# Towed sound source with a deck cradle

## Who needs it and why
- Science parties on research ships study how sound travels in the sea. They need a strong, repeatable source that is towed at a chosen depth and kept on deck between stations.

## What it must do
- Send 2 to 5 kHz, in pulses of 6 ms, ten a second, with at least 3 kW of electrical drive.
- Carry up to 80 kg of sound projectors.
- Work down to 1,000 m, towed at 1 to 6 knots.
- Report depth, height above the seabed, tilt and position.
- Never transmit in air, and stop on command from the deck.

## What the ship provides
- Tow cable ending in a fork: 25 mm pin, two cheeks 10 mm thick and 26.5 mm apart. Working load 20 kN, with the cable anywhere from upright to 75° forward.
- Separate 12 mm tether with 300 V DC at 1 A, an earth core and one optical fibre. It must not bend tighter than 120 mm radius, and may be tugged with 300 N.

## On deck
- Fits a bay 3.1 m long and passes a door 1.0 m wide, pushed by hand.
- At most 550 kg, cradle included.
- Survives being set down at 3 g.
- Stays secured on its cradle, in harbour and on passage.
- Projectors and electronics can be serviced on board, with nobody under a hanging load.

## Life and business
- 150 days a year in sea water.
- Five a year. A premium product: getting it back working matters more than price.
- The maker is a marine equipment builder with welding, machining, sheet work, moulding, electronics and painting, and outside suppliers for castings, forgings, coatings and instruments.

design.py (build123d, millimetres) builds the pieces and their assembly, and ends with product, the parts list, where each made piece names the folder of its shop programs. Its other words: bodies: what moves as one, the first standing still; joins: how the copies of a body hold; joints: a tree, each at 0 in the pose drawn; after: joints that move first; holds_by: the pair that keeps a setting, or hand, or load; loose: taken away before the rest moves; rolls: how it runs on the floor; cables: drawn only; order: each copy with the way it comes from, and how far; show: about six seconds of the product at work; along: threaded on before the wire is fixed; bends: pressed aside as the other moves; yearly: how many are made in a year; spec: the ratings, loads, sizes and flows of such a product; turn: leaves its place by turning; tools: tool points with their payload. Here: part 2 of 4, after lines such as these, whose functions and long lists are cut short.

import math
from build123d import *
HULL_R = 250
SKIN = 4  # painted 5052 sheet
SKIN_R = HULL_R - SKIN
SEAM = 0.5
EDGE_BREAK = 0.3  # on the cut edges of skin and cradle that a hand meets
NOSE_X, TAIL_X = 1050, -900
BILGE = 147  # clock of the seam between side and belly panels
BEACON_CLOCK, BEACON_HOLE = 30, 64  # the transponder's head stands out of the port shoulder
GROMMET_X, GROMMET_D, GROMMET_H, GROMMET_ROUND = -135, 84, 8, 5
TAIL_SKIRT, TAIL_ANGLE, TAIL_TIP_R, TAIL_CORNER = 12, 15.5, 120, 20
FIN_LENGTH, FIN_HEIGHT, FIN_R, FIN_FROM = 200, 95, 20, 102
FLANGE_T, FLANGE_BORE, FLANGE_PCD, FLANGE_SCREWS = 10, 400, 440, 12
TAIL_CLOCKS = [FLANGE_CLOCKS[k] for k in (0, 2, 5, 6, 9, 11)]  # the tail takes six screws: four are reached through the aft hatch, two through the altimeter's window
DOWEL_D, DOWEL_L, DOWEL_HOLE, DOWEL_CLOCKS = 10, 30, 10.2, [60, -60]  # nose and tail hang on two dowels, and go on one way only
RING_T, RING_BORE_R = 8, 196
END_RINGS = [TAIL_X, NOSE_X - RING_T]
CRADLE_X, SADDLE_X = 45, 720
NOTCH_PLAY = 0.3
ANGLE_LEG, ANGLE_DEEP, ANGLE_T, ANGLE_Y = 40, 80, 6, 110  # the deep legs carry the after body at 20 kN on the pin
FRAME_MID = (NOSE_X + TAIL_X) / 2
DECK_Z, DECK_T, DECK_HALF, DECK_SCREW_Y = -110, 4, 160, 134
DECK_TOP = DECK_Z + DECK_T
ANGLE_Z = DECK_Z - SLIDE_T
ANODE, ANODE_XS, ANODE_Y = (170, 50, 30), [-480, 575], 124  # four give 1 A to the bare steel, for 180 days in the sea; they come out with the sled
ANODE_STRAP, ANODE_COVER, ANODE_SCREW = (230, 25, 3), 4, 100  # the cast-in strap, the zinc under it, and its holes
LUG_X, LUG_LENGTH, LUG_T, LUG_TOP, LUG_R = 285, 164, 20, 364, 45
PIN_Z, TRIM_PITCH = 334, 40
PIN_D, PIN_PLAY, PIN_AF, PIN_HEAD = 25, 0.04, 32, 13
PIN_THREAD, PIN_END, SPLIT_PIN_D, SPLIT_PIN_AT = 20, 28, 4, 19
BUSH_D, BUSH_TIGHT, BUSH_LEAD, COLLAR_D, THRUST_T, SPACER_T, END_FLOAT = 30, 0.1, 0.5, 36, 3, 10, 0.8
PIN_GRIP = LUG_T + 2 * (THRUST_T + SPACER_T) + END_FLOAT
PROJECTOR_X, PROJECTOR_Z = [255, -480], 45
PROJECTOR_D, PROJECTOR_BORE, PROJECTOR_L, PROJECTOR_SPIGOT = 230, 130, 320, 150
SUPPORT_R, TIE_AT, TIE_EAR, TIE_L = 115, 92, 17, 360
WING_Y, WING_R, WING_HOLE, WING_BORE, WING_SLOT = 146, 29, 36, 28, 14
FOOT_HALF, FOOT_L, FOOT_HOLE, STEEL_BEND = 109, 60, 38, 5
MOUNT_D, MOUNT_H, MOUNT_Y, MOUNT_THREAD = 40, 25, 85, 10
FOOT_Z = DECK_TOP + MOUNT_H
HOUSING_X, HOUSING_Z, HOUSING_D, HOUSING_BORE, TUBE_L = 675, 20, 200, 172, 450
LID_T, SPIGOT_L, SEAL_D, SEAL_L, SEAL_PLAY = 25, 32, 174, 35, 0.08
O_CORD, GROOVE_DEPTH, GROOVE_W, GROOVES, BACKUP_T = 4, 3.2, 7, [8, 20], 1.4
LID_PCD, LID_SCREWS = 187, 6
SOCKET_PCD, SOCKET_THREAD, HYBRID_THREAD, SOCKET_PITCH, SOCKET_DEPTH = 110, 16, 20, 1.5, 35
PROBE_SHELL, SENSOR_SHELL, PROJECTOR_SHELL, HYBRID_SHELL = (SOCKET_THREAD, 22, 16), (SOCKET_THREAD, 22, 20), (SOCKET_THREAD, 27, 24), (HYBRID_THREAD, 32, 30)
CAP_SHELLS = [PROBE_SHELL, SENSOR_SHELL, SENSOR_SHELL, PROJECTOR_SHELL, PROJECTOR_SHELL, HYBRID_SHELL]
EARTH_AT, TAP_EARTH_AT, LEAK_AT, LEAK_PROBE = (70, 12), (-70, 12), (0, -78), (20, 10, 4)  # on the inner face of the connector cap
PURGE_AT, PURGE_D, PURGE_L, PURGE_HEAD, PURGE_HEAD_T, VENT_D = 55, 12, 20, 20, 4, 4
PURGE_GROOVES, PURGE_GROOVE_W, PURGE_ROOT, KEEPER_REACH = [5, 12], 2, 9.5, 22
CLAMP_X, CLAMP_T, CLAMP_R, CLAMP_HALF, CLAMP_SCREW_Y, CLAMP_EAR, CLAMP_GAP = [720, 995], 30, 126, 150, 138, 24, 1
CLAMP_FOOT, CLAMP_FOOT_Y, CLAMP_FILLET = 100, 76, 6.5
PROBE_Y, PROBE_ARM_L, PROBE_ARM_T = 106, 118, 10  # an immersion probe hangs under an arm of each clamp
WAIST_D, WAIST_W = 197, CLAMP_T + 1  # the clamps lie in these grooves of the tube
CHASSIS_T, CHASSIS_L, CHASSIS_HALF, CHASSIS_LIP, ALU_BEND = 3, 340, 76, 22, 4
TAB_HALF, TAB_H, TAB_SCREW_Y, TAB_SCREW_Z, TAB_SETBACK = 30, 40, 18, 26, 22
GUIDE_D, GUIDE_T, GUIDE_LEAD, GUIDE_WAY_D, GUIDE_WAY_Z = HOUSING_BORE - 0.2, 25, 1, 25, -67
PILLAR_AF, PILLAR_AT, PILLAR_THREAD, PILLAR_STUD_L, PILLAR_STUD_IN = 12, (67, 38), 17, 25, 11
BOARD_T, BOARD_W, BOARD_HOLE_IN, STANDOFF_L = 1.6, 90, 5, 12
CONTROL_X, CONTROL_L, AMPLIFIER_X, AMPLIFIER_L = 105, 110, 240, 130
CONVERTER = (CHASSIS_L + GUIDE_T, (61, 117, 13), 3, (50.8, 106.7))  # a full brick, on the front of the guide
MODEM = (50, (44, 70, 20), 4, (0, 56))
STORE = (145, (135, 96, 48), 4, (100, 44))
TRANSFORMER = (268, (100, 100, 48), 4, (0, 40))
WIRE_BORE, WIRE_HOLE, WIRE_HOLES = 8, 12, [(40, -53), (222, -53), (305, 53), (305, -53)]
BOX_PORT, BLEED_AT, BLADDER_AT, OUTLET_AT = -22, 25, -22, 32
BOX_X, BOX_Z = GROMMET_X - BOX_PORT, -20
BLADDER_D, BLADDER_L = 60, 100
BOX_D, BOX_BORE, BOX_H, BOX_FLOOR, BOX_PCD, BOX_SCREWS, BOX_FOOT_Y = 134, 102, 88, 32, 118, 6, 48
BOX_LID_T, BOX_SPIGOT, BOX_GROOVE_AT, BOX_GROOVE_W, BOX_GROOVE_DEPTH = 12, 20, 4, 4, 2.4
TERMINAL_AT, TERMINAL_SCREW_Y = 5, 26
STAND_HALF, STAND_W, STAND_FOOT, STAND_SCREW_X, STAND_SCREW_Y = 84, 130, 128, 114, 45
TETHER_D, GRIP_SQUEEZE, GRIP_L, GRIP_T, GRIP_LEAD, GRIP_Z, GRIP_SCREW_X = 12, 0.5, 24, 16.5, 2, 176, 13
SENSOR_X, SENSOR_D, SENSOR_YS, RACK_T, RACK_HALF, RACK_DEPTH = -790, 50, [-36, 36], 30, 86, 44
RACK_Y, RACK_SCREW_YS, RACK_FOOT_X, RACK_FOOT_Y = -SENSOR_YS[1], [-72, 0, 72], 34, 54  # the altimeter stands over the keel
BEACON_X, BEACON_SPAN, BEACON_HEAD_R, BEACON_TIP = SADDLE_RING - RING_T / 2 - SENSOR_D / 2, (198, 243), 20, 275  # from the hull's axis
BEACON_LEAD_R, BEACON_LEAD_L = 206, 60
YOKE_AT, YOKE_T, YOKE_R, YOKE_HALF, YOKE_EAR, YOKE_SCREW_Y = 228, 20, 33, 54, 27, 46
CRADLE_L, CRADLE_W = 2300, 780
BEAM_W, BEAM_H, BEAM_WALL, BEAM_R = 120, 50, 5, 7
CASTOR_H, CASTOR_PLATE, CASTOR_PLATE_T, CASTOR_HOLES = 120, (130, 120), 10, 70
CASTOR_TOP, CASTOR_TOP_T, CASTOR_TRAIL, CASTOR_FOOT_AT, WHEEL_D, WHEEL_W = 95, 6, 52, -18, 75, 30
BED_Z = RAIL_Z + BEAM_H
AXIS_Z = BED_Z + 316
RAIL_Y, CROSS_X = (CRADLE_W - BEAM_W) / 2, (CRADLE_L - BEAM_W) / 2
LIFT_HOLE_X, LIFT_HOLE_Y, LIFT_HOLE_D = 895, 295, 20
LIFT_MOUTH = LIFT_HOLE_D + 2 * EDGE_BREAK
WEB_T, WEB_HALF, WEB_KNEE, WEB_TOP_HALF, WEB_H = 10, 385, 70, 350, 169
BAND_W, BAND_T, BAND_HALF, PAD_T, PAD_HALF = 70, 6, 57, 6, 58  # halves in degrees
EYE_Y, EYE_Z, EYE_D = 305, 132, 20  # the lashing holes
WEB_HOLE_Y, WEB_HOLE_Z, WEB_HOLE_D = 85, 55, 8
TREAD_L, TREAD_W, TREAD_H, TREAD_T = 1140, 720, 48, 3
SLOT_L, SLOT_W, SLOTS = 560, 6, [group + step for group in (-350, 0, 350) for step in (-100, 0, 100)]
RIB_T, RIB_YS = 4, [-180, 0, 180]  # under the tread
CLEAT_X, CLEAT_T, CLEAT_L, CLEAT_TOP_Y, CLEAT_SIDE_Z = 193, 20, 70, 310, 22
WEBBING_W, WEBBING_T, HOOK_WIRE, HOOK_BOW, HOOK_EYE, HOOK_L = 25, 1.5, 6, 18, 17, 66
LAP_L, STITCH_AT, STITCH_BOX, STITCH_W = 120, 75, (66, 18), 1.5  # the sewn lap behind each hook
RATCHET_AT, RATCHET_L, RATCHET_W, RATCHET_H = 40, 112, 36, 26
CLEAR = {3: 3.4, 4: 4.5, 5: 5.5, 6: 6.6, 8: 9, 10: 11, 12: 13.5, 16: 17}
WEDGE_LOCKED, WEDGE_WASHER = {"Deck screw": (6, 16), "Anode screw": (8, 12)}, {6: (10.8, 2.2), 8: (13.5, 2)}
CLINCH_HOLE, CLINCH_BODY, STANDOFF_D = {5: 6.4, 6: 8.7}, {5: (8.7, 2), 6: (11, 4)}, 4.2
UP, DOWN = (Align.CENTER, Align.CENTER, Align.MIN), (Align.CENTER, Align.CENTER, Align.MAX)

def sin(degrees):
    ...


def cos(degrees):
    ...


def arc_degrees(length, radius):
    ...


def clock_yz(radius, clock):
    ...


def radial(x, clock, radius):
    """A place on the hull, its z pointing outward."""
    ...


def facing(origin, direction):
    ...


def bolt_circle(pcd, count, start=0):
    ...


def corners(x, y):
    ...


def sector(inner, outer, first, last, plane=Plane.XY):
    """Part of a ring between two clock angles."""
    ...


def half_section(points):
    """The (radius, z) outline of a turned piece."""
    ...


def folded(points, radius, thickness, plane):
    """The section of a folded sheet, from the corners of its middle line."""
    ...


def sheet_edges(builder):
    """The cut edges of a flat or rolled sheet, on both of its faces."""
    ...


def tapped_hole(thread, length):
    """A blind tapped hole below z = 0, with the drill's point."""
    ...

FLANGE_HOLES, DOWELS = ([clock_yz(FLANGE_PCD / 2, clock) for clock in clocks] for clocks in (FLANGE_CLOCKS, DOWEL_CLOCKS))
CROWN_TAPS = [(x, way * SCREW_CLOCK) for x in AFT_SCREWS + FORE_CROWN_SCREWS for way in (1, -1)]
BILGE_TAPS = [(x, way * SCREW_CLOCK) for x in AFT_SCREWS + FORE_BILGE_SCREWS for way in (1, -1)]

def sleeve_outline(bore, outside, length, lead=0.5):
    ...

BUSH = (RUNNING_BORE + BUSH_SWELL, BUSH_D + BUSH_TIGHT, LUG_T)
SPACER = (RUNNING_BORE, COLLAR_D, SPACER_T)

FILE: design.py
def make_tow_bush():
    """Water-lubricated, one in each hole of the lug. Pressing closes its bore by 0.1, and water by as much again; the thrust washers keep it from walking out."""
    with BuildPart() as bush:
        revolve(half_section(sleeve_outline(*BUSH)), Axis.Z)
    return bush.part


def make_fork_spacer():
    """Keeps the place of one cheek of the cable's fork while the cable is off."""
    with BuildPart() as spacer:
        revolve(half_section(sleeve_outline(*SPACER)), Axis.Z)
    return spacer.part


def make_thrust_washer():
    with BuildPart() as washer:
        Cylinder(COLLAR_D / 2, THRUST_T, align=UP)
        Hole((PIN_D + 0.5) / 2, THRUST_T)
    return washer.part


def make_castle_nut():
    """DIN 935 M20."""
    with BuildPart() as castle:
        with BuildSketch():
            RegularPolygon(30 / 2, 6, major_radius=False)
        extrude(amount=16)
        Cylinder(28 / 2, 22, align=UP)
        with Locations((0, 0, 16)), PolarLocations(0, 3):
            Box(4.5, 40, 6, align=UP, mode=Mode.SUBTRACT)
        Hole(PIN_THREAD / 2, 22)
    return castle.part


def make_split_pin():
    """ISO 1234, its eye above z = 0; the legs are spread after fitting."""
    with BuildPart() as pin:
        Cylinder(3.7 / 2, 36, align=DOWN)
        with Locations((0, 0, -2)):
            Box(4, 0.3, 36, align=DOWN, mode=Mode.SUBTRACT)
        with Locations(Pos(0, 0, 3) * Rot(0, 90, 0)):
            Torus(2.7, 1)
    return pin.part


# ================================================================ projectors
TIES = [(y, PROJECTOR_Z + z) for y, z in corners(TIE_AT, TIE_AT)]
LEAD_Y, LEAD_L = PROJECTOR_D / 2 + 6, 60


def make_projector():
    """Four booted, oil-filled ceramic rings on earthed metal rings, with a moulded cable outlet. The bore rings at 1.8 kHz, the ceramic at 5.3."""
    with BuildPart() as projector:
        with Locations(Rot(0, 90, 0)):
            Cylinder(PROJECTOR_D / 2 - 5, PROJECTOR_L)
            Cylinder(PROJECTOR_SPIGOT / 2, PROJECTOR_L + 2 * DECK_T)
        with BuildSketch():
            with GridLocations(PROJECTOR_L / 4, 0, 4, 1), Locations((0, PROJECTOR_D / 2 - 15)):
                RectangleRounded(PROJECTOR_L / 4 - 10, 30, 6)
        revolve(axis=Axis.X)
        with Locations(facing((0, LEAD_Y, 0), (1, 0, 0))):
            Cylinder(12, LEAD_L)
        with Locations(Rot(0, 90, 0)):
            Hole(PROJECTOR_BORE / 2, PROJECTOR_L)
    return projector.part


def support_outline(bottom, plane=Plane.XY):
    """The upright of a projector support, from a height upward."""
    with BuildSketch(plane) as outline:
        with Locations((0, PROJECTOR_Z)):
            Circle(SUPPORT_R)
            RectangleRounded(2 * (TIE_AT + TIE_EAR), 2 * (TIE_AT + TIE_EAR), TIE_EAR)
            SlotCenterToCenter(2 * WING_Y, 2 * WING_R)
        with Locations((0, bottom)):
            Rectangle(2 * FOOT_HALF, PROJECTOR_Z - bottom, align=(Align.CENTER, Align.MIN))
        with Locations((0, PROJECTOR_Z)):
            Circle(PROJECTOR_SPIGOT / 2 + 0.3, mode=Mode.SUBTRACT)
        with Locations((-WING_Y, PROJECTOR_Z), (WING_Y, PROJECTOR_Z)):
            Circle(WING_HOLE / 2, mode=Mode.SUBTRACT)
        with Locations((-WING_Y - WING_R, PROJECTOR_Z), (WING_Y + WING_R, PROJECTOR_Z)):
            Rectangle(2 * WING_R, WING_SLOT, mode=Mode.SUBTRACT)
        with Locations(*TIES):
            Circle(CLEAR[10] / 2, mode=Mode.SUBTRACT)
    return outline.sketch


def make_projector_support():
    """The projector bears on x = 0; the foot turns away from it. The harness is laid into the wings from the side."""
    heel = FOOT_Z + DECK_T + STEEL_BEND
    with BuildPart() as support:
        extrude(support_outline(heel, Plane.YZ), DECK_T, dir=(1, 0, 0))
        extrude(folded([(DECK_T / 2, heel + 1), (DECK_T / 2, FOOT_Z + DECK_T / 2), (FOOT_L, FOOT_Z + DECK_T / 2)], STEEL_BEND, DECK_T, Plane.XZ), FOOT_HALF, both=True)
        with Locations((FOOT_HOLE, -MOUNT_Y, FOOT_Z), (FOOT_HOLE, MOUNT_Y, FOOT_Z)):
            Hole(CLEAR[8] / 2, DECK_T)
    return support.part


def make_rubber_mount():
    with BuildPart() as mount:
        Cylinder(MOUNT_D / 2, MOUNT_H, align=UP)
        for level, align in ((0, UP), (MOUNT_H, DOWN)):
            with Locations((0, 0, level)):
                Cylinder(8 / 2, MOUNT_THREAD, align=align, mode=Mode.SUBTRACT)
    return mount.part


def open_grommet(passage, hole, sheet, barb, slit=0):
    """Pushed in from above a sheet that lies on z = 0."""
    with BuildPart() as grommet:
        lip, neck, bore = hole / 2 + barb, hole / 2, passage / 2
        revolve(half_section([(bore, -2 * barb), (neck - barb / 2, -2 * barb), (lip, -barb / 2), (lip, 0), (neck, 0), (neck, sheet),
                              (lip + 1, sheet), (lip + 1, sheet + 1.5 * barb), (bore, sheet + 1.5 * barb)]), Axis.Z)
        if slit:
            Box(hole, slit, hole, align=(Align.MAX, Align.CENTER, Align.CENTER), mode=Mode.SUBTRACT)
    return grommet.part


def make_harness_grommet():
    """It is slipped over the cables, and its slit turned upward, away from the wing's slot."""
    return open_grommet(WING_BORE, WING_HOLE, DECK_T, 2, slit=0.5)


def make_chassis_grommet():
    return open_grommet(WIRE_BORE, WIRE_HOLE, CHASSIS_T, 1)


# ================================================================ pressure housing
LID_HOLES = bolt_circle(LID_PCD, LID_SCREWS)
JACK_HOLES = bolt_circle(LID_PCD, 2, 90)  # two long M6 press a cap off
SOCKET_PLACES = bolt_circle(SOCKET_PCD, len(CAP_SHELLS), 30)
TAB_HOLES = [(way * TAB_SCREW_Y, TAB_SCREW_Z) for way in (-1, 1)]
PILLARS = corners(*PILLAR_AT)
LID_THREAD, TAB_THREAD, KEEPER_THREAD, EARTH_THREAD, PULLING_THREAD = 14, 12, 10, 10, 8
SPIGOT_D, GROOVE_D = SEAL_D - SEAL_PLAY, SEAL_D - 2 * GROOVE_DEPTH
LEAD_IN, LEAD_IN_L = 1, 2.5  # for the O-rings
WAISTS = [x - HOUSING_X for x in CLAMP_X]
TUBE_MOUTH = [(HOUSING_BORE / 2, SEAL_L + 4), (SEAL_D / 2, SEAL_L), (SEAL_D / 2, LEAD_IN_L), (SEAL_D / 2 + LEAD_IN, 0), (HOUSING_D / 2, 0)]


def make_pressure_tube():
    """Rated 10 MPa, proved at 15. Turned all over from hollow bar: the bore is 172 H8, the seal bores are 174 H8."""
    with BuildPart() as tube:
        revolve(half_section(TUBE_MOUTH + [(r, TUBE_L - z) for r, z in reversed(TUBE_MOUTH)]), Axis.Z)
        with Locations(*[(0, 0, z - WAIST_W / 2) for z in WAISTS]):
            add(ring(WAIST_D, HOUSING_D + 2, WAIST_W), mode=Mode.SUBTRACT)
        with Locations(*[facing((x, y, z), (0, 0, way)) for z, way in ((0, -1), (TUBE_L, 1)) for x, y in LID_HOLES]):
            add(tapped_hole(6, LID_THREAD), mode=Mode.SUBTRACT)
    return tube.part


def plug_outline(flange, flange_t, spigot, length, grooves, width, root):
    """A flange below z = 0, and above it a spigot with O-ring grooves."""
    points = [(0, -flange_t), (flange / 2 - 0.5, -flange_t), (flange / 2, 0.5 - flange_t), (flange / 2, 0), (spigot / 2, 0)]
    for z in grooves:
        points += [(spigot / 2, z), (root / 2, z), (root / 2, z + width), (spigot / 2, z + width)]
    return points + [(spigot / 2, length - 1), (spigot / 2 - 1, length), (0, length)]


END_CAP = (HOUSING_D, LID_T, SPIGOT_D, SPIGOT_L, GROOVES, GROOVE_W, GROOVE_D)
PURGE_PLUG = (PURGE_HEAD, PURGE_HEAD_T, PURGE_D - 0.05, PURGE_L, PURGE_GROOVES, PURGE_GROOVE_W, PURGE_ROOT)
BOX_LID = (BOX_D, BOX_LID_T, BOX_BORE - 0.2, BOX_SPIGOT, [BOX_GROOVE_AT], BOX_GROOVE_W, BOX_BORE - 2 * BOX_GROOVE_DEPTH)
PURGE_BORE_L, PURGE_MOUTH = PURGE_L + 4, PURGE_D + 2 * LEAD_IN


def socket_port(stud):
    """A fine thread for a bulkhead fitting, drilled through."""
    with BuildPart() as port:
        Cylinder(stud / 2, SOCKET_DEPTH, align=DOWN)
        Cylinder((stud - SOCKET_PITCH) / 2, LID_T + SPIGOT_L, align=DOWN)
    return port.part


def end_cap():
    with BuildPart() as cap:
        revolve(half_section(plug_outline(*END_CAP)), Axis.Z)
        for diameter, places in ((CLEAR[6], LID_HOLES), (6, JACK_HOLES)):
            with Locations(*places):
                Hole(diameter / 2, LID_T)
    return cap.part


def make_connector_cap():
    with BuildPart() as cap:
        add(end_cap())
        for (x, y), (stud, _, _) in zip(SOCKET_PLACES, CAP_SHELLS):
            with Locations(facing((x, y, -LID_T), (0, 0, -1))):
                add(socket_port(stud), mode=Mode.SUBTRACT)
        with Locations(*[(x, y, SPIGOT_L) for x, y in TAB_HOLES]):
            add(tapped_hole(5, TAB_THREAD), mode=Mode.SUBTRACT)
        with Locations(*[(x, y, SPIGOT_L) for x, y in PILLARS]):
            add(tapped_hole(6, TAB_THREAD), mode=Mode.SUBTRACT)
        with Locations(Pos(*EARTH_AT, SPIGOT_L), Pos(*TAP_EARTH_AT, SPIGOT_L), facing((0, 0, -LID_T), (0, 0, -1))):
            add(tapped_hole(4, EARTH_THREAD), mode=Mode.SUBTRACT)
    return cap.part


def make_purge_cap():
    with BuildPart() as cap:
        add(end_cap())
        with Locations(facing((0, PURGE_AT, -LID_T), (0, 0, -1))):
            CounterSinkHole(PURGE_D / 2, PURGE_MOUTH / 2, PURGE_BORE_L, 90)
            Hole(VENT_D / 2, LID_T + SPIGOT_L)
            with Locations(Pos(0, 0, -PURGE_BORE_L) * Rot(180, 0, 0)):
                Cone(PURGE_D / 2, 0, 0.3 * PURGE_D, align=UP, mode=Mode.SUBTRACT)  # the drill's point
        with Locations(facing((0, PURGE_AT - KEEPER_REACH, -LID_T), (0, 0, -1))):
            add(tapped_hole(6, KEEPER_THREAD), mode=Mode.SUBTRACT)
        with Locations(facing((0, -PURGE_AT, -LID_T), (0, 0, -1))):
            add(socket_port(SOCKET_THREAD), mode=Mode.SUBTRACT)
    return cap.part


def make_relief_valve():
    """A sprung poppet that the sea holds shut; it vents the housing at 0.7 bar, or 1.7 kN on a cap. It seats on z = 0."""
    with BuildPart() as valve:
        with BuildSketch():
            RegularPolygon(22 / 2, 6, major_radius=False)
        extrude(amount=SOCKET_HEX)
        Cylinder(SOCKET_THREAD / 2, SOCKET_STUD, align=DOWN)
        Cylinder(20 / 2, 2 * SOCKET_HEX, align=UP)
        add(face_groove(SOCKET_THREAD), mode=Mode.SUBTRACT)
    return valve.part


def make_purge_plug():
    """It is drawn out by an M5 in its head."""
    with BuildPart() as plug:
        revolve(half_section(plug_outline(*PURGE_PLUG)), Axis.Z)
        with Locations(facing((0, 0, -PURGE_HEAD_T), (0, 0, -1))):
            add(tapped_hole(5, PULLING_THREAD), mode=Mode.SUBTRACT)
    return plug.part


KEEPER_TAIL, KEEPER_STEP, KEEPER_RISE = 10, KEEPER_REACH - PURGE_HEAD / 2 - 0.5, PURGE_HEAD_T + 0.2
KEEPER = (KEEPER_REACH + 2 * KEEPER_TAIL, PURGE_HEAD, 10)


def make_plug_keeper():
    """A stepped block, screwed down at x = 0, that laps the purge plug's head."""
    length, width, height = KEEPER
    with BuildPart() as keeper:
        with Locations((-KEEPER_TAIL, 0)):
            Box(length, width, height, align=(Align.MIN, Align.CENTER, Align.MIN))
        with Locations((KEEPER_STEP, 0)):
            Box(length, width, KEEPER_RISE, align=(Align.MIN, Align.CENTER, Align.MIN), mode=Mode.SUBTRACT)
        Hole(CLEAR[6] / 2, height)
    return keeper.part


CLAMP_THREAD = 24
CLAMP_BASE = DECK_TOP - HOUSING_Z


def make_housing_saddle():
    """The lower half of a clamp; the housing's axis is z."""
    with BuildPart() as saddle:
        with BuildSketch():
            side = [(CLAMP_FOOT, CLAMP_BASE), (CLAMP_HALF, -2 * CLAMP_EAR), (CLAMP_HALF, -CLAMP_GAP)]
            Polygon(*side, *[(-x, y) for x, y in reversed(side)], align=None)
            Circle(WAIST_D / 2, mode=Mode.SUBTRACT)
        extrude(amount=CLAMP_T)
        with Locations(*[facing((way * CLAMP_SCREW_Y, -CLAMP_GAP, CLAMP_T / 2), (0, 1, 0)) for way in (-1, 1)],
                       *[facing((way * CLAMP_FOOT_Y, CLAMP_BASE, CLAMP_T / 2), (0, -1, 0)) for way in (-1, 1)]):
            add(tapped_hole(8, CLAMP_THREAD), mode=Mode.SUBTRACT)
    return saddle.part


PROBE_SEAT = Plane((PROBE_Y, CLAMP_R - PROBE_ARM_T, CLAMP_T / 2), (0, 0, -1), (0, -1, 0)).location


def make_housing_clamp():
    """The upper half; its arm insulates an immersion probe, and roofs it against drips."""
    with BuildPart() as clamp:
        with BuildSketch() as outline:
            Circle(CLAMP_R)
            Rectangle(2 * CLAMP_HALF, 2 * (CLAMP_GAP + CLAMP_EAR))
            Circle(WAIST_D / 2, mode=Mode.SUBTRACT)
            split(bisect_by=Plane.XZ.offset(-CLAMP_GAP), keep=Keep.BOTTOM)
            fillet(outline.vertices().group_by(Axis.Y)[-1].sort_by(Axis.X)[1:-1], CLAMP_FILLET)
            with Locations((0, CLAMP_R)):
                Rectangle(PROBE_ARM_L, PROBE_ARM_T, align=(Align.MIN, Align.MAX))
            fillet(outline.vertices().group_by(Axis.Y)[-2].sort_by(Axis.X)[0], CLAMP_FILLET)
        extrude(amount=CLAMP_T)
        with Locations(*[facing((way * CLAMP_SCREW_Y, CLAMP_GAP + CLAMP_EAR, CLAMP_T / 2), (0, 1, 0)) for way in (-1, 1)]):
            Cylinder(CLEAR[8] / 2, CLAMP_EAR, align=DOWN, mode=Mode.SUBTRACT)
        with Locations(PROBE_SEAT):
            Hole(CLEAR[8] / 2, PROBE_ARM_T)
    return clamp.part


def unit_holes(unit):
    along, across = unit[3]
    return sorted(set(corners(along / 2, across / 2)))


CONVERTER_SCREWS = [(y, x) for x, y in unit_holes(CONVERTER)]
UNIT_SCREWS = [(unit[0] + x, y) for unit in (MODEM, STORE, TRANSFORMER) for x, y in unit_holes(unit)]


def board_holes(length):
    return corners(length / 2 - BOARD_HOLE_IN, BOARD_W / 2 - BOARD_HOLE_IN)


STANDOFFS = [(middle + x, y) for middle, length in ((CONTROL_X, CONTROL_L), (AMPLIFIER_X, AMPLIFIER_L)) for x, y in board_holes(length)]


def make_chassis():
    """A tray with its top at z = 0, lips down each side and a tab up at each end. It spans from the cap to the guide."""
    half = CHASSIS_T / 2
    with BuildPart() as chassis:
        extrude(folded([(half - CHASSIS_HALF, -CHASSIS_LIP), (half - CHASSIS_HALF, -half), (CHASSIS_HALF - half, -half), (CHASSIS_HALF - half, -CHASSIS_LIP)],
                       ALU_BEND, CHASSIS_T, Plane.YZ.offset(CHASSIS_L / 2)), CHASSIS_L / 2 - TAB_SETBACK, both=True)
        extrude(folded([(half, TAB_H), (half, -half), (CHASSIS_L - half, -half), (CHASSIS_L - half, TAB_H)], ALU_BEND, CHASSIS_T, Plane.XZ), TAB_HALF, both=True)
        for diameter, places in ((STANDOFF_D, STANDOFFS), (CLEAR[4], UNIT_SCREWS), (WIRE_HOLE, WIRE_HOLES)):
            with Locations(*places):
                Hole(diameter / 2, 2 * CHASSIS_T)
        with Locations(*[facing((CHASSIS_L / 2, y, z), (1, 0, 0)) for y, z in TAB_HOLES]):
            Hole(CLEAR[5] / 2, CHASSIS_L)
    return chassis.part


def make_chassis_pillar():
    """Four make a cage of cap and guide, which carries the electronics while they are out of the tube."""
    with BuildPart() as pillar:
        with BuildSketch():
            RegularPolygon(PILLAR_AF / 2, 6, major_radius=False)
        extrude(amount=CHASSIS_L)
        with Locations(facing((0, 0, 0), (0, 0, -1)), (0, 0, CHASSIS_L)):
            add(tapped_hole(6, PILLAR_THREAD), mode=Mode.SUBTRACT)
    return pillar.part


GUIDE_RIM = [(GUIDE_D / 2 - GUIDE_LEAD, 0), (GUIDE_D / 2, GUIDE_LEAD), (GUIDE_D / 2, GUIDE_T - GUIDE_LEAD), (GUIDE_D / 2 - GUIDE_LEAD, GUIDE_T)]


def make_chassis_guide():
    """Stands on the pillars, carries the far end of the chassis, and is the heat sink: the converter lies on it in paste, and its rim, 0.1 off the bore, gives 45 W to the wall at 14 K."""
    with BuildPart() as guide:
        revolve(half_section([(0, 0), *GUIDE_RIM, (0, GUIDE_T)]), Axis.Z)
        with Locations(*[facing((x, y, 0), (0, 0, -1)) for x, y in TAB_HOLES]):
            add(tapped_hole(5, TAB_THREAD), mode=Mode.SUBTRACT)
        with Locations(*CONVERTER_SCREWS):
            Hole(CLEAR[3] / 2, GUIDE_T)
        with Locations(*PILLARS):
            Hole(CLEAR[6] / 2, GUIDE_T)
        with Locations((0, GUIDE_WAY_Z)):
            Hole(GUIDE_WAY_D / 2, GUIDE_T)
    return guide.part


def bare_board(length):
    with BuildPart() as board:
        with BuildSketch():
            Rectangle(length, BOARD_W)
            with Locations(*board_holes(length)):
                Circle(3.2 / 2, mode=Mode.SUBTRACT)
        extrude(amount=BOARD_T)
    return board.part


def make_control_board():
    return bare_board(CONTROL_L)


def make_amplifier_board():
    return bare_board(AMPLIFIER_L)


UNIT_THREAD = 8


def chassis_unit(unit, corner):
    """A potted module that hangs below z = 0 on its screws."""
    _, (length, width, height), thread, _ = unit
    with BuildPart() as module:
        with BuildSketch():
            RectangleRounded(length, width, corner)
        extrude(amount=-height)
        with Locations(*unit_holes(unit)):
            Hole(thread / 2, UNIT_THREAD)
    return module.part


def make_converter():
    return chassis_unit(CONVERTER, 3)


def make_fibre_modem():
    return chassis_unit(MODEM, 2)


def make_capacitor_store():
    return chassis_unit(STORE, 20)


def make_matching_transformer():
    return chassis_unit(TRANSFORMER, 49)


TAG_T, TAG_L, TAG_BARREL, LOCK_WASHER_T = 0.8, 12, 3.2, 0.5


def make_earth_tag():
    """DIN 46234 4-1; its barrel points to -y."""
    with BuildPart() as tag:
        Cylinder(8 / 2, TAG_T, align=UP)
        Box(TAG_BARREL, TAG_L, TAG_T, align=(Align.CENTER, Align.MAX, Align.MIN))
        with Locations(facing((0, -TAG_L, TAG_BARREL / 2 + 0.1), (0, 1, 0))):
            Cylinder(TAG_BARREL / 2, 5, align=UP)
        Hole(4.3 / 2, TAG_T)
    return tag.part


def make_leak_probe():
    """A sponge over two contacts, at the lowest point of the housing."""
    with BuildPart() as probe:
        Box(*LEAK_PROBE, align=UP)
    return probe.part


SOCKET_STUD, SOCKET_HEX, SOCKET_H, PLUG_H = 32, 8, 28, 66
ELBOW_Z, ELBOW_L = 48, 40
FACE_CORD, FACE_GROOVE_DEPTH = 1.5, 1.2  # the O-ring's bore is 1 over the stud


def face_groove(stud):
    return ring(stud + 0.6, stud + 4.6, FACE_GROOVE_DEPTH)


def bulkhead_socket(shell):
    """Keyed; it seats on z = 0."""
    stud, flats, sleeve = shell
    with BuildPart() as socket:
        with BuildSketch():
            RegularPolygon(flats / 2, 6, major_radius=False)
        extrude(amount=SOCKET_HEX)
        Cylinder(stud / 2, SOCKET_STUD, align=DOWN)
        Cylinder(sleeve / 2, SOCKET_H, align=UP)
        add(face_groove(stud), mode=Mode.SUBTRACT)
    return socket.part


def make_probe_socket():
    return bulkhead_socket(PROBE_SHELL)


def make_bulkhead_socket():
    return bulkhead_socket(SENSOR_SHELL)


def make_projector_socket():
    return bulkhead_socket(PROJECTOR_SHELL)


def make_hybrid_socket():
    return bulkhead_socket(HYBRID_SHELL)


def socket_cover(shell, sleeve_top, tip_d, height):
    """A locking sleeve and what it holds, drawn about its socket's origin."""
    bore = shell[2] / 2
    with BuildPart() as cover:
        revolve(half_section([(0, SOCKET_H), (bore, SOCKET_H), (bore, SOCKET_HEX + 4), (bore + 3, SOCKET_HEX + 4), (bore + 3, sleeve_top),
                              (bore, sleeve_top + 2), (tip_d / 2, height), (0, height)]), Axis.Z)
    return cover.part


def make_probe_plug():
    return socket_cover(PROBE_SHELL, 42, 14, PLUG_H)


def make_cable_plug():
    return socket_cover(SENSOR_SHELL, 42, 16, PLUG_H)


def make_projector_plug():
    return socket_cover(PROJECTOR_SHELL, 42, 16, PLUG_H)


def make_hybrid_plug():
    """Its cable leaves toward +x."""
    with BuildPart() as plug:
        add(socket_cover(HYBRID_SHELL, 36, 26, 60))
        with Locations(facing((0, 0, ELBOW_Z), (1, 0, 0))):
            Cylinder(9, ELBOW_L, align=UP)
    return plug.part


def make_blanking_cap():
    return socket_cover(HYBRID_SHELL, 36, 26, 40)


PROBE_H, PROBE_HEX, PROBE_STUD, PROBE_LEAD = 24, 10, 20, 14


def make_immersion_probe():
    """It seats on z = 0 and hangs tip down; its lead leaves toward +x. Hexagon and tip are its contacts, and an insulating drip skirt breaks the film between them."""
    with BuildPart() as probe:
        Cylinder(8 / 2, PROBE_STUD, align=DOWN)
        with BuildSketch():
            RegularPolygon(13 / 2, 6, major_radius=False, rotation=30)
        extrude(amount=PROBE_HEX)
        revolve(half_section([(0, PROBE_HEX), (4, PROBE_HEX), (7, PROBE_HEX + 4), (7, PROBE_HEX + 5), (2.5, PROBE_HEX + 3), (2.5, PROBE_H - 4), (0.5, PROBE_H), (0, PROBE_H)]), Axis.Z)
        with Locations(facing((0, 0, PROBE_HEX / 2), (1, 0, 0))):
            Cylinder(3, PROBE_LEAD, align=UP)
    return probe.part


# ================================================================ junction box, sensors, anodes
BOX_HOLES = bolt_circle(BOX_PCD, BOX_SCREWS)
BOX_THREAD, BOX_FOOT_THREAD, TERMINAL_THREAD, BLEED_SEAL_T = 15, 14, 10, 1
POT_BORE = [(BOX_BORE / 2 + LEAD_IN, BOX_H), (BOX_BORE / 2, BOX_H - LEAD_IN_L), (BOX_BORE / 2, BOX_FLOOR)]


def make_junction_pot():
    """Filled with oil, so it holds only the compensator's 0.5 bar."""
    with BuildPart() as pot:
        revolve(half_section([(0, 0), (BOX_D / 2, 0), (BOX_D / 2, BOX_H), *POT_BORE, (0, BOX_FLOOR)]), Axis.Z)
        for x, stud in ((BLADDER_AT, SOCKET_THREAD), (OUTLET_AT, HYBRID_THREAD)):
            with Locations((x, 0)):
                Hole(stud / 2, BOX_FLOOR)
        with Locations(*[(x, y, BOX_H) for x, y in BOX_HOLES]):
            add(tapped_hole(5, BOX_THREAD), mode=Mode.SUBTRACT)
        with Locations(*[facing((0, way * BOX_FOOT_Y, 0), (0, 0, -1)) for way in (-1, 1)]):
            add(tapped_hole(6, BOX_FOOT_THREAD), mode=Mode.SUBTRACT)
        with Locations(*[(TERMINAL_AT, way * TERMINAL_SCREW_Y, BOX_FLOOR) for way in (-1, 1)]):
            add(tapped_hole(4, TERMINAL_THREAD), mode=Mode.SUBTRACT)
    return pot.part


def make_junction_lid():
    """Oil goes in at the compensator's valve until it runs clear from the bleed port, which is then shut."""
    with BuildPart() as lid:
        revolve(half_section(plug_outline(*BOX_LID)), Axis.Z)
        with Locations(*BOX_HOLES):
            Hole(CLEAR[5] / 2, BOX_LID_T)
        for x, stud in ((BOX_PORT, HYBRID_THREAD), (BLEED_AT, 6)):
            with Locations((x, 0)):
                Hole(stud / 2, BOX_LID_T + BOX_SPIGOT)
    return lid.part


STAND_H = BOX_Z - DECK_TOP
STAND_WINDOW = (112, 68)


def make_junction_stand():
    half = DECK_T / 2
    leg = [(STAND_HALF - half, STAND_H - half), (STAND_HALF - half, half), (STAND_FOOT, half)]
    with BuildPart() as stand:
        extrude(folded([(-x, z) for x, z in reversed(leg)] + leg, STEEL_BEND, DECK_T, Plane.XZ), STAND_W / 2, both=True)
        with BuildSketch(Plane.XY.offset(STAND_H)):
            SlotOverall(*STAND_WINDOW)
            with Locations((0, -BOX_FOOT_Y), (0, BOX_FOOT_Y)):
                Circle(CLEAR[6] / 2)
        extrude(amount=-DECK_T, mode=Mode.SUBTRACT)
        with Locations(*corners(STAND_SCREW_X, STAND_SCREW_Y)):
            Hole(CLEAR[6] / 2, DECK_T)
    return stand.part


TERMINAL_H = 18


def make_terminal_strip():
    with BuildPart() as strip:
        Box(16, 2 * TERMINAL_SCREW_Y + 10, 4, align=UP)
        Box(16, 40, TERMINAL_H, align=UP)
        with Locations((0, -TERMINAL_SCREW_Y), (0, TERMINAL_SCREW_Y)):
            Hole(CLEAR[4] / 2, TERMINAL_H)
    return strip.part


def make_compensator():
    """A sprung bladder in a can, with its own fill valve; it seats on z = 0."""
    with BuildPart() as can:
        revolve(half_section([(3, -SOCKET_STUD), (SOCKET_THREAD / 2, -SOCKET_STUD), (SOCKET_THREAD / 2, 0), (12, 0), (12, 10), (BLADDER_D / 2 - 2, 14), (BLADDER_D / 2, 18),
                              (BLADDER_D / 2, BLADDER_L - 4), (BLADDER_D / 2 - 4, BLADDER_L), (0, BLADDER_L), (0, 20), (3, 20)]), Axis.Z)
        add(face_groove(SOCKET_THREAD), mode=Mode.SUBTRACT)
    return can.part


RACK_THREAD, RACK_FOOT_THREAD = 18, 18

def rack_outline():
    with BuildSketch() as outline:
        with Locations((CLAMP_GAP, 0)):
            Rectangle(RACK_DEPTH - CLAMP_GAP, 2 * RACK_HALF, align=(Align.MIN, Align.CENTER))
        with Locations(*[(0, y) for y in SENSOR_YS]):
            Circle(SENSOR_D / 2, mode=Mode.SUBTRACT)
    return outline.sketch


def make_sensor_rack():
    """The fixed half of the sensors' split clamp."""
    with BuildPart() as rack:
        extrude(rack_outline(), RACK_T)
        with Locations(*[facing((CLAMP_GAP, y, RACK_T / 2), (-1, 0, 0)) for y in RACK_SCREW_YS]):
            add(tapped_hole(6, RACK_THREAD), mode=Mode.SUBTRACT)
        with Locations(*[facing((RACK_FOOT_X, way * RACK_FOOT_Y, 0), (0, 0, -1)) for way in (-1, 1)]):
            add(tapped_hole(6, RACK_FOOT_THREAD), mode=Mode.SUBTRACT)
    return rack.part


def make_sensor_clamp():
    with BuildPart() as clamp:
        extrude(rack_outline(), RACK_T)
        with Locations(*[facing((RACK_DEPTH, y, RACK_T / 2), (1, 0, 0)) for y in RACK_SCREW_YS]):
            Hole(CLEAR[6] / 2, RACK_DEPTH)
    return clamp.part


# Above the deck: the lower end of each sensor, and the end of its plug.
DEPTH_PROBE, ALTIMETER = (-13.8, 146.2), (-11, 174)


def sensor(low, high, tip):
    with BuildPart() as can:
        revolve(half_section([(0, low), (tip, low), (tip, low + 10), (SENSOR_D / 2, low + 14), (SENSOR_D / 2, high - 44), (12, high - 40), (12, high - 18), (7, high), (0, high)]), Axis.Z)
    return can.part


def make_depth_probe():
    return sensor(*DEPTH_PROBE, 8)


def make_altimeter():
    return sensor(*ALTIMETER, 24)


def make_transponder():
    """Drawn from the hull's axis outward. Its head stands clear of the skin and looks up at the ship; its plug points aft."""
    low, shoulder = BEACON_SPAN
    with BuildPart() as beacon:
        with Locations((0, 0, low)):
            Cylinder(SENSOR_D / 2, shoulder - low, align=UP)
            Cylinder(BEACON_HEAD_R, BEACON_TIP - low, align=UP)
        fillet(beacon.edges().sort_by(Axis.Z)[-1], BEACON_HEAD_R - 2)
        with Locations(facing((0, 0, BEACON_LEAD_R), (-1, 0, 0))):
            Cylinder(7, BEACON_LEAD_L, align=UP)
    return beacon.part


YOKE_SEAT = YOKE_EAR - SENSOR_D / 2


def make_transponder_yoke():
    """It presses the transponder, whose axis is z, against the ring's face on its -y side."""
    with BuildPart() as yoke:
        with BuildSketch() as outline:
            Circle(YOKE_R)
            with Locations((0, YOKE_SEAT)):
                Rectangle(2 * YOKE_HALF, YOKE_EAR - CLAMP_GAP, align=(Align.CENTER, Align.MAX))
            with Locations((0, CLAMP_GAP - SENSOR_D / 2)):
                Rectangle(2 * YOKE_HALF, YOKE_R, align=(Align.CENTER, Align.MAX), mode=Mode.SUBTRACT)
            with Locations((0, -SENSOR_D / 2)):
                SlotCenterToCenter(SENSOR_D, SENSOR_D, rotation=90, mode=Mode.SUBTRACT)
            fillet(outline.vertices().filter_by_position(Axis.Y, YOKE_SEAT - 0.1, YOKE_SEAT + 0.1).sort_by(Axis.X)[1:-1], CLAMP_FILLET)
        extrude(amount=YOKE_T)
        with Locations(*[facing((way * YOKE_SCREW_Y, YOKE_SEAT, YOKE_T / 2), (0, 1, 0)) for way in (-1, 1)]):
            Cylinder(CLEAR[6] / 2, YOKE_EAR, align=DOWN, mode=Mode.SUBTRACT)
    return yoke.part


def make_anode():
    """Zinc cast round a strap, which lies on z = 0: the screws clamp the strap alone."""
    with BuildPart() as anode:
        with BuildSketch(Plane.XY.offset(-ANODE_COVER)):
            RectangleRounded(*ANODE[:2], 8)
        extrude(amount=ANODE[2])
        chamfer(anode.edges().group_by(Axis.Z)[-1], 4)
        Box(*ANODE_STRAP, align=UP)
        with Locations((-ANODE_SCREW, 0), (ANODE_SCREW, 0)):
            Hole(CLEAR[8] / 2, ANODE_STRAP[2])
    return anode.part


# ================================================================ cradle
def beam_section(plane):
    with BuildSketch(plane) as section:
        RectangleRounded(BEAM_W, BEAM_H, BEAM_R)
        RectangleRounded(BEAM_W - 2 * BEAM_WALL, BEAM_H - 2 * BEAM_WALL, BEAM_R - BEAM_WALL, mode=Mode.SUBTRACT)
    return section.sketch


def make_cradle_rail():
    with BuildPart() as rail:
        extrude(beam_section(Plane.YZ), CRADLE_L / 2, both=True)
        chamfer(rail.faces().filter_by(Axis.X).edges(), EDGE_BREAK)
        with Locations(*[facing((x, y, 0), (0, y, 0)) for x, y in corners(LIFT_HOLE_X, BEAM_W / 2)]):
            CounterSinkHole(LIFT_HOLE_D / 2, LIFT_MOUTH / 2, 2 * BEAM_WALL, 90)
    return rail.part


CASTOR_BOLTS = corners(CASTOR_HOLES / 2, CASTOR_HOLES / 2)
CROSS_HOLES = [(way * RAIL_Y + x, y) for way in (-1, 1) for x, y in CASTOR_BOLTS]


def make_cross_tube():
    with BuildPart() as tube:
        extrude(beam_section(Plane.YZ), CRADLE_W / 2, both=True)
        chamfer(tube.faces().filter_by(Axis.X).edges(), EDGE_BREAK)
        with Locations(*[(x, y, -BEAM_H / 2) for x, y in CROSS_HOLES]):
            Hole(CLEAR[12] / 2, 2 * BEAM_WALL)  # room for the castor bolts' tips
        with Locations(*[facing((x, y, 0), (0, y, 0)) for x, y in corners(LIFT_HOLE_Y, BEAM_W / 2)]):
            CounterSinkHole(LIFT_HOLE_D / 2, LIFT_MOUTH / 2, 2 * BEAM_WALL, 90)
    return tube.part


def make_castor_plate():
    with BuildPart() as plate:
        with BuildSketch():
            RectangleRounded(*CASTOR_PLATE, 4)
            with Locations(*CASTOR_BOLTS):
                Circle(10 / 2, mode=Mode.SUBTRACT)
        extrude(amount=CASTOR_PLATE_T)
    return plate.part


BAND_R = HULL_R + PAD_T
WEB_TONGUE = CRADLE_W / 2 - BEAM_W - NOTCH_PLAY  # it reaches down between the rails and spaces them


def make_saddle_web():
    with BuildPart() as web:
        with BuildSketch():
            side = [(WEB_TONGUE, -BEAM_H), (WEB_TONGUE, 0), (WEB_HALF, 0), (WEB_HALF, WEB_KNEE), (WEB_TOP_HALF, WEB_H)]
            Polygon(*side, *[(-x, y) for x, y in reversed(side)], align=None)
            with Locations((0, AXIS_Z - BED_Z)):
                Circle(BAND_R + BAND_T, mode=Mode.SUBTRACT)
            with Locations((-EYE_Y, EYE_Z), (EYE_Y, EYE_Z)):
                Circle(EYE_D / 2, mode=Mode.SUBTRACT)
            with Locations((-WEB_HOLE_Y, WEB_HOLE_Z), (WEB_HOLE_Y, WEB_HOLE_Z)):
                Circle(WEB_HOLE_D / 2, mode=Mode.SUBTRACT)
        extrude(amount=WEB_T)
        chamfer(sheet_edges(web), EDGE_BREAK)
    return web.part


def make_saddle_band():
    with BuildPart() as band:
        extrude(sector(BAND_R, BAND_R + BAND_T, 180 - BAND_HALF, 180 + BAND_HALF, Plane.YZ), BAND_W / 2, both=True)
        chamfer(sheet_edges(band), EDGE_BREAK)
    return band.part


def make_saddle_pad():
    with BuildPart() as pad:
        extrude(sector(HULL_R, BAND_R, 180 - PAD_HALF, 180 + PAD_HALF, Plane.YZ), BAND_W / 2, both=True)
    return pad.part


TREAD_RELIEF = TREAD_T + ALU_BEND + 1  # the bends stop so far short of the corners
END_SKIRT, SKIRT_H = TREAD_W - 2 * (TREAD_T + SEAM), TREAD_H - TREAD_RELIEF


def make_tread():
    """A slotted pan, upside down, through which the body drains."""
    half = TREAD_T / 2
    with BuildPart() as tread:
        for plane, span, width in ((Plane.YZ, TREAD_W, TREAD_L), (Plane.XZ, TREAD_L, TREAD_W)):
            edge = span / 2 - half
            extrude(folded([(-edge, 0), (-edge, TREAD_H - half), (edge, TREAD_H - half), (edge, 0)], ALU_BEND, TREAD_T, plane), width / 2 - TREAD_RELIEF, both=True)
        with GridLocations(0, TREAD_W - TREAD_T, 1, 2):
            Box(TREAD_L, TREAD_T, SKIRT_H, align=UP)
        with GridLocations(TREAD_L - TREAD_T, 0, 2, 1):
            Box(TREAD_T, END_SKIRT, SKIRT_H, align=UP)
        with BuildSketch(Plane.XY.offset(TREAD_H)):
            with Locations(*[(x, 0) for x in SLOTS]):
                SlotOverall(SLOT_L, SLOT_W, rotation=90)
        extrude(amount=-TREAD_T, mode=Mode.SUBTRACT)
        cut_faces = tread.faces().filter_by(lambda face: face.area < half * face.outer_wire().length)  # no wider than the sheet is thick
        chamfer(cut_faces.edges().filter_by(lambda edge: not math.isclose(edge.length, TREAD_T)), EDGE_BREAK)
        with Locations(*[(x, y, TREAD_H) for x, y in corners(CLEAT_X, CLEAT_TOP_Y)]):
            Hole(CLEAR[6] / 2, TREAD_T)
        with Locations(*[facing((way * CLEAT_X, 0, CLEAT_SIDE_Z), (0, 1, 0)) for way in (-1, 1)]):
            Hole(CLEAR[6] / 2, TREAD_W)
    return tread.part


RIB_L, RIB_H = TREAD_L - 2 * (TREAD_T + NOTCH_PLAY), TREAD_H - TREAD_T - 1


def make_tread_rib():
    """It hangs below y = 0, and carries a foot's weight from slat to slat and out to the end skirts."""
    with BuildPart() as rib:
        with BuildSketch() as outline:
            Rectangle(RIB_L, RIB_H, align=(Align.CENTER, Align.MAX))
            chamfer(outline.vertices().group_by(Axis.Y)[-1], 6)
        extrude(amount=RIB_T)
        chamfer(sheet_edges(rib), EDGE_BREAK)
    return rib.part


CLEAT_H, CLEAT_FACE, CLEAT_THREAD = TREAD_H - TREAD_T, TREAD_W / 2 - TREAD_T, 12


def make_tread_cleat():
    with BuildPart() as cleat:
        with BuildSketch() as outline:
            Rectangle(CLEAT_L, CLEAT_H, align=(Align.MAX, Align.MIN))
            chamfer(outline.vertices().group_by(Axis.Y)[-1], 6)
        extrude(amount=CLEAT_T)
        with Locations(facing((0, CLEAT_SIDE_Z, CLEAT_T / 2), (1, 0, 0)), facing((CLEAT_TOP_Y - CLEAT_FACE, CLEAT_H, CLEAT_T / 2), (0, 1, 0))):
            add(tapped_hole(6, CLEAT_THREAD), mode=Mode.SUBTRACT)
    return cleat.part


# A levelling castor, drawn about the point of the deck under its swivel.
RACE_Z, THUMB_Z, THUMB_H, THUMB_D, AXLE_D = 104, 78, 18, 58, 12


def make_castor_top():
    with BuildPart() as top:
        with BuildSketch(Plane.XY.offset(CASTOR_H)):
            RectangleRounded(CASTOR_TOP, CASTOR_TOP, 10)
            with Locations(*CASTOR_BOLTS):
                Circle(CLEAR[10] / 2, mode=Mode.SUBTRACT)
        extrude(amount=-CASTOR_TOP_T)
        with Locations((0, 0, RACE_Z)):
            Cylinder(34, CASTOR_H - RACE_Z, align=UP)
            Cylinder(10, 6, align=DOWN)
    return top.part


def make_castor_body():
    with BuildPart() as body:
        for level, length, width, middle in ((28, 128, 72, 8), (RACE_Z, 108, 64, 0)):
            with BuildSketch(Plane.XY.offset(level)), Locations((middle, 0)):
                RectangleRounded(length, width, 24)
        loft()
        with Locations((CASTOR_TRAIL + 10, 0, 0)):
            Box(WHEEL_D + 22, WHEEL_W + 1, WHEEL_D + 2, align=UP, mode=Mode.SUBTRACT)
        with Locations(facing((CASTOR_TRAIL, 0, WHEEL_D / 2), (0, 1, 0))):
            Cylinder(AXLE_D / 2, 70)
        with Locations((CASTOR_FOOT_AT, 0, THUMB_Z)):
            Box(THUMB_D + 2, CASTOR_TOP, THUMB_H, align=UP, mode=Mode.SUBTRACT)
            Cylinder(8, THUMB_Z, align=DOWN, mode=Mode.SUBTRACT)
        with Locations((0, 0, RACE_Z)):
            Hole(10.05, 6.5)
        with Locations(*CASTOR_BOLTS):
            Hole(11, RACE_Z)  # room for the socket wrench
    return body.part


def make_castor_thumbwheel():
    with BuildPart() as wheel:
        with BuildSketch(Plane.XY.offset(THUMB_Z)), Locations((CASTOR_FOOT_AT, 0)):
            Circle(THUMB_D / 2)
            Circle(8, mode=Mode.SUBTRACT)
            with PolarLocations(THUMB_D / 2 + 2, 12):
                Circle(5, mode=Mode.SUBTRACT)
        extrude(amount=THUMB_H)
    return wheel.part


def make_castor_foot():
    """Screwed up, for rolling."""
    with BuildPart() as foot:
        with Locations((CASTOR_FOOT_AT, 0, 8)):
            Cone(THUMB_D / 2, THUMB_D / 2 - 4, 18, align=UP)
            Cylinder(8, THUMB_Z + THUMB_H - 10, align=UP)
    return foot.part


def make_castor_wheel():
    with BuildPart() as wheel:
        Cylinder(WHEEL_D / 2, WHEEL_W)
        fillet(wheel.edges().filter_by(GeomType.CIRCLE), 3)
        Hole(AXLE_D / 2 + 0.05, WHEEL_W)
    return wheel.part


# Two lashings cross on the crown. Each is a helix on the hull, and leaves it straight for a hook at each saddle.
HOOK_YZ = (EYE_Y - 4, AXIS_Z - BED_Z - (WEB_H + EYE_Z + EYE_D / 2) / 2)  # the bow's centre: across, and below the axis
LASH_R = HULL_R + WEBBING_T / 2
LASH_FREE = math.sqrt(HOOK_YZ[0] ** 2 + HOOK_YZ[1] ** 2 - LASH_R**2)
LASH_WRAP = LASH_R * (math.pi / 2 + math.atan2(HOOK_YZ[1], HOOK_YZ[0]) - math.atan2(LASH_FREE, LASH_R))
LASH_HALF = math.hypot(SADDLE_X, LASH_WRAP + LASH_FREE)
LASH_LEAVES = LASH_HALF * LASH_WRAP / (LASH_WRAP + LASH_FREE)
LOOP_AT = LASH_HALF - HOOK_L - HOOK_EYE
SCREW_HEAD_H = 3.6  # the lower lashing rides over two skin screws


def on_lashing(length, hand, lift=0):
    """The plane of the webbing so far along it from the crown, toward the nose; hand 1 runs to starboard."""
    along, round_ = SADDLE_X / LASH_HALF, hand * (LASH_WRAP + LASH_FREE) / LASH_HALF
    wrapped = max(-LASH_LEAVES, min(LASH_LEAVES, length))
    clock = arc_degrees(wrapped * round_, LASH_R)
    outward, ahead = Vector(0, *clock_yz(1, clock)), Vector(along, -round_ * cos(clock), -round_ * sin(clock))
    rise = lift * cos(90 * min(abs(length) / 260, 1)) ** 2
    return Plane(Vector(wrapped * along, 0, 0) + outward * (LASH_R + rise) + ahead * (length - wrapped), ahead, outward)


def sewn_lap():
    """The webbing's end, turned back from its loop at x = 0 toward -x, under a box stitch with a cross."""
    length, width = STITCH_BOX
    with BuildPart() as lap:
        with Locations((-HOOK_WIRE, 0)):
            Box(LAP_L - HOOK_WIRE, WEBBING_W - 0.5, 1.5 * WEBBING_T, align=(Align.MAX, Align.CENTER, Align.MIN))
        with BuildSketch(Plane.XY.offset(1.5 * WEBBING_T)), Locations((-STITCH_AT, 0)):
            Rectangle(length + STITCH_W, width + STITCH_W)
            Rectangle(length - STITCH_W, width - STITCH_W, mode=Mode.SUBTRACT)
            for way in (-1, 1):
                Rectangle(math.hypot(length, width) - STITCH_W, STITCH_W, rotation=way * math.degrees(math.atan2(width, length)))
        extrude(amount=STITCH_W / 3)
    return lap.part


def lashing(hand, lift):
    loop_r, count = HOOK_WIRE / 2 + 0.8, 41
    with BuildPart() as webbing:
        for k in range(count):
            lies = on_lashing((LOOP_AT - loop_r) * (2 * k / (count - 1) - 1), hand, lift)
            with BuildSketch(Plane(lies.origin, lies.y_dir, lies.x_dir)):
                Rectangle(WEBBING_W, WEBBING_T)
        loft()
        with Locations(on_lashing(LOOP_AT, hand).location, on_lashing(-LOOP_AT, hand).location * Rot(0, 0, 180)):
            add(sewn_lap())
        loops = [on_lashing(way * LOOP_AT, hand).location * Rot(90, 0, 0) for way in (-1, 1)]
        with Locations(*loops):
            Cylinder(loop_r + WEBBING_T, 0.4 * WEBBING_W)  # bunched in the hook's eye
            Cylinder(loop_r, WEBBING_W, mode=Mode.SUBTRACT)
    return webbing.part


def make_lower_lashing():
    return lashing(-1, SCREW_HEAD_H)


def make_upper_lashing():
    return lashing(1, SCREW_HEAD_H + WEBBING_T + 0.1)


def make_lashing_hook():
    """An S hook of hardened wire, which begins to open at 1.4 kN: the bow about the origin, the eye toward -x."""
    lean = math.degrees(math.acos((HOOK_BOW + HOOK_EYE) / HOOK_L))
    with BuildPart() as hook:
        with BuildLine() as wire:
            bow = CenterArc((0, 0), HOOK_BOW, -105, 285 - lean)
            eye = CenterArc((-HOOK_L, 0), HOOK_EYE, -lean, lean - 315)
            Line(bow @ 1, eye @ 0)
        with BuildSketch(Plane(bow @ 0, z_dir=bow % 0)):
            Circle(HOOK_WIRE / 2)
        sweep(path=Wire(wire.edges()))
    return hook.part


def make_ratchet():
    """It lies on the webbing, its spool toward -x and its handle shut."""
    with BuildPart() as ratchet:
        with BuildSketch(Plane.XZ):
            with Locations((RATCHET_H / 2, RATCHET_H / 2)):
                Circle(RATCHET_H / 2)
            Polygon((RATCHET_H / 2, 0), (RATCHET_L, 0), (RATCHET_L, RATCHET_H / 2), (RATCHET_H / 2, RATCHET_H), align=None)
        extrude(amount=RATCHET_W / 2, both=True)
        with Locations((0, 0, 2)):
            Box(RATCHET_L, RATCHET_W - 5, RATCHET_H, align=UP, mode=Mode.SUBTRACT)
        with Locations(facing((RATCHET_H / 2, 0, RATCHET_H / 2), (0, 1, 0))):
            Cylinder(4, RATCHET_W + 6)
        with Locations(facing((1.5 * RATCHET_H, 0, 0.7 * RATCHET_H), (0, 1, 0))):
            Cylinder(2.5, RATCHET_W + 2)  # the pawl's bar
        with Locations(facing((RATCHET_L - RATCHET_H / 4, 0, RATCHET_H / 4), (0, 1, 0))):
            Cylinder(3, RATCHET_W + 6)  # the bolt of the fixed end
    return ratchet.part


def make_webbing_roll():
    """What is wound on the ratchet's spool, with the loose tail."""
    with BuildPart() as roll:
        with Locations(facing((RATCHET_H / 2, 0, RATCHET_H / 2), (0, 1, 0))):
            Cylinder(RATCHET_H / 2 - 2, WEBBING_W)
            Hole(4, WEBBING_W)
        with BuildSketch(Plane.XY.offset(RATCHET_H / 2)):
            with BuildLine():
                turn = JernArc((5, 0), (-1, 0), 26, 130)
                PolarLine(turn @ 1, 50, direction=turn % 1)
            trace(line_width=WEBBING_W - 1)
        extrude(amount=WEBBING_T)
    return roll.part


# ================================================================ standard parts
def socket_screw(thread, length):
    """ISO 4762."""
    head, key = {3: (5.5, 2.5), 4: (7, 3), 5: (8.5, 4), 6: (10, 5), 8: (13, 6), 12: (18, 10)}[thread]
    with BuildPart() as screw:
        Cylinder(head / 2, thread, align=UP)
        Cylinder(thread / 2, length, align=DOWN)
        with BuildSketch(Plane.XY.offset(thread)):
            RegularPolygon(key / 2, 6, major_radius=False)
        extrude(amount=-0.55 * thread, mode=Mode.SUBTRACT)
    return screw.part


def wedge_locked_screw(thread, length):
    """ISO 4762 with a captive pair of wedge-lock washers, DIN 25201, which bear on z = 0."""
    outside, height = WEDGE_WASHER[thread]
    with BuildPart() as screw:
        Cylinder(outside / 2, height, align=UP)
        with Locations((0, 0, height)):
            add(socket_screw(thread, length))
    return screw.part


def button_screw(thread, length, flanged=False):
    """ISO 7380; the flanged ones of part 2 bear on acetal."""
    head, height, key = {4: (7.6, 2.2, 2.5), 5: (9.5, 2.75, 3), 6: (10.5, 3.3, 4), 8: (14, 4.4, 5)}[thread]
    with BuildPart() as screw:
        with BuildSketch(Plane.XZ):
            with BuildLine():
                Polyline((0.6 * key, height), (0, height), (0, -length), (thread / 2, -length), (thread / 2, 0), (head / 2, 0), (head / 2, 0.4))
                RadiusArc((0.6 * key, height), (head / 2, 0.4), 0.55 * head)
            make_face()
        revolve(axis=Axis.Z)
        if flanged:
            Cylinder({5: 11.8, 6: 13.6, 8: 17.8}[thread] / 2, thread / 5, align=UP)
        with BuildSketch(Plane.XY.offset(height)):
            RegularPolygon(key / 2, 6, major_radius=False)
        extrude(amount=-0.6 * height, mode=Mode.SUBTRACT)
    return screw.part


FLATS = {6: 10, 8: 13, 10: 16, 12: 18, 16: 24}
NUT_H = {6: (5.2, 7), 8: (6.8, 9.2), 10: (8.4, 11.4), 12: (10.8, 14.4), 16: (14.8, 19.6)}  # of the hexagon, and over a nylon insert


def hex_bolt(thread, length):
    """ISO 4017."""
    with BuildPart() as bolt:
        with BuildSketch():
            RegularPolygon(FLATS[thread] / 2, 6, major_radius=False)
        extrude(amount={10: 6.4, 12: 7.5, 16: 10}[thread])
        Cylinder(thread / 2, length, align=DOWN)
    return bolt.part


def nut(thread, locking=True):
    """ISO 7040 with its nylon insert, or ISO 4032."""
    height, overall = NUT_H[thread]
    with BuildPart() as hexagon:
        with BuildSketch():
            RegularPolygon(FLATS[thread] / 2, 6, major_radius=False)
        extrude(amount=height)
        if locking:
            Cylinder(0.47 * FLATS[thread], overall, align=UP)
        Hole(thread / 2, overall)
    return hexagon.part


def ring(bore, outside, height):
    with BuildPart() as plain:
        Cylinder(outside / 2, height, align=UP)
        Hole(bore / 2, height)
    return plain.part


def make_backup_ring():
    with BuildPart() as backup:
        extrude(sector(GROOVE_D / 2, SEAL_D / 2 - 0.1, 0.2, 359.8), BACKUP_T, dir=(0, 0, 1))
    return backup.part


def threaded_rod(thread, length):
    with BuildPart() as rod:
        Cylinder(thread / 2, length, align=DOWN)
    return rod.part


def o_ring(inner, outer, cord):
    """As fitted between two diameters, which share its squeeze."""
    with BuildPart() as seal:
        Torus((inner + outer) / 4, cord / 2)
    return seal.part


def clinch_nut(thread):
    body, height = CLINCH_BODY[thread]
    with BuildPart() as clinch:
        Cylinder(body / 2, height, align=UP)
        Cylinder(CLINCH_HOLE[thread] / 2, 0.9, align=DOWN)
        Hole(thread / 2, height)
    return clinch.part


def make_dowel():
    """ISO 2338."""
    with BuildPart() as dowel:
        Cylinder(DOWEL_D / 2, DOWEL_L, align=UP)
        chamfer(dowel.edges().filter_by(GeomType.CIRCLE), 1)
    return dowel.part


# ================================================================ places
HULL, CRADLE, FLIP, ABOUT = Pos(0, 0, AXIS_Z), Pos(CRADLE_X, 0, 0), Rot(180, 0, 0), Rot(0, 0, 180)


def ahead(x, z=0):
    """A station of the hull: the piece's z points forward, its y up."""
    return HULL * Plane((x, 0, z), (0, 1, 0), (1, 0, 0)).location


def astern(x, z=0):
    return HULL * Plane((x, 0, z), (0, -1, 0), (-1, 0, 0)).location


def abeam(x, y, z=0):
    """The piece's z points to starboard, its y up."""
    return HULL * Pos(x, y, z) * Rot(90, 0, 0)


def on_deck(x, y=0):
    return HULL * Pos(x, y, DECK_TOP)


def under_deck(x, y=0):
    return HULL * Pos(x, y, DECK_Z) * FLIP


SKIN_SCREWS = CROWN_TAPS + [(x, way * BILGE + clock) for way in (1, -1) for x, clock in BILGE_TAPS]
FIN_PLACE = Pos(TAIL_X - TAIL_SKIRT, 0, HULL_R) * Rot(0, -TAIL_ANGLE, 0) * Pos(-FIN_FROM, SKIN / 2, 0) * Rot(90, 0, 0)
END_JOINTS = [astern(END_RINGS[1]), ahead(TAIL_X + RING_T)]  # where the screws of nose and tail bear
END_FLANGES = [ahead(NOSE_X), astern(TAIL_X)]
END_SCREWS = [FLANGE_HOLES, [clock_yz(FLANGE_PCD / 2, clock) for clock in TAIL_CLOCKS]]
DECK_RAILS = [HULL * Pos(FRAME_MID, 0, ANGLE_Z) * turn * Pos(0, ANGLE_Y, 0) for turn in (Pos(), ABOUT)]
RAIL_UP = Rot(-90, 0, 0)
PRESS_NUT_R = math.sqrt(SKIN_R**2 - (CLINCH_BODY[6][0] / 2) ** 2)
BEACON = HULL * radial(BEACON_X, -BEACON_CLOCK, 0)
YOKE = BEACON * Pos(0, 0, YOKE_AT - YOKE_T / 2) * Rot(0, 0, 90)
TETHER_GRIP = abeam(GROMMET_X, 0, GRIP_Z)
PIN = abeam(LUG_X, -PIN_GRIP / 2, PIN_Z)
AFT_CAP, FORE_CAP = ahead(HOUSING_X, HOUSING_Z), astern(HOUSING_X + TUBE_L, HOUSING_Z)
CHASSIS_X = HOUSING_X + SPIGOT_L
CHASSIS = HULL * Pos(CHASSIS_X, 0, HOUSING_Z)
GUIDE = ahead(CHASSIS_X + CHASSIS_L, HOUSING_Z)
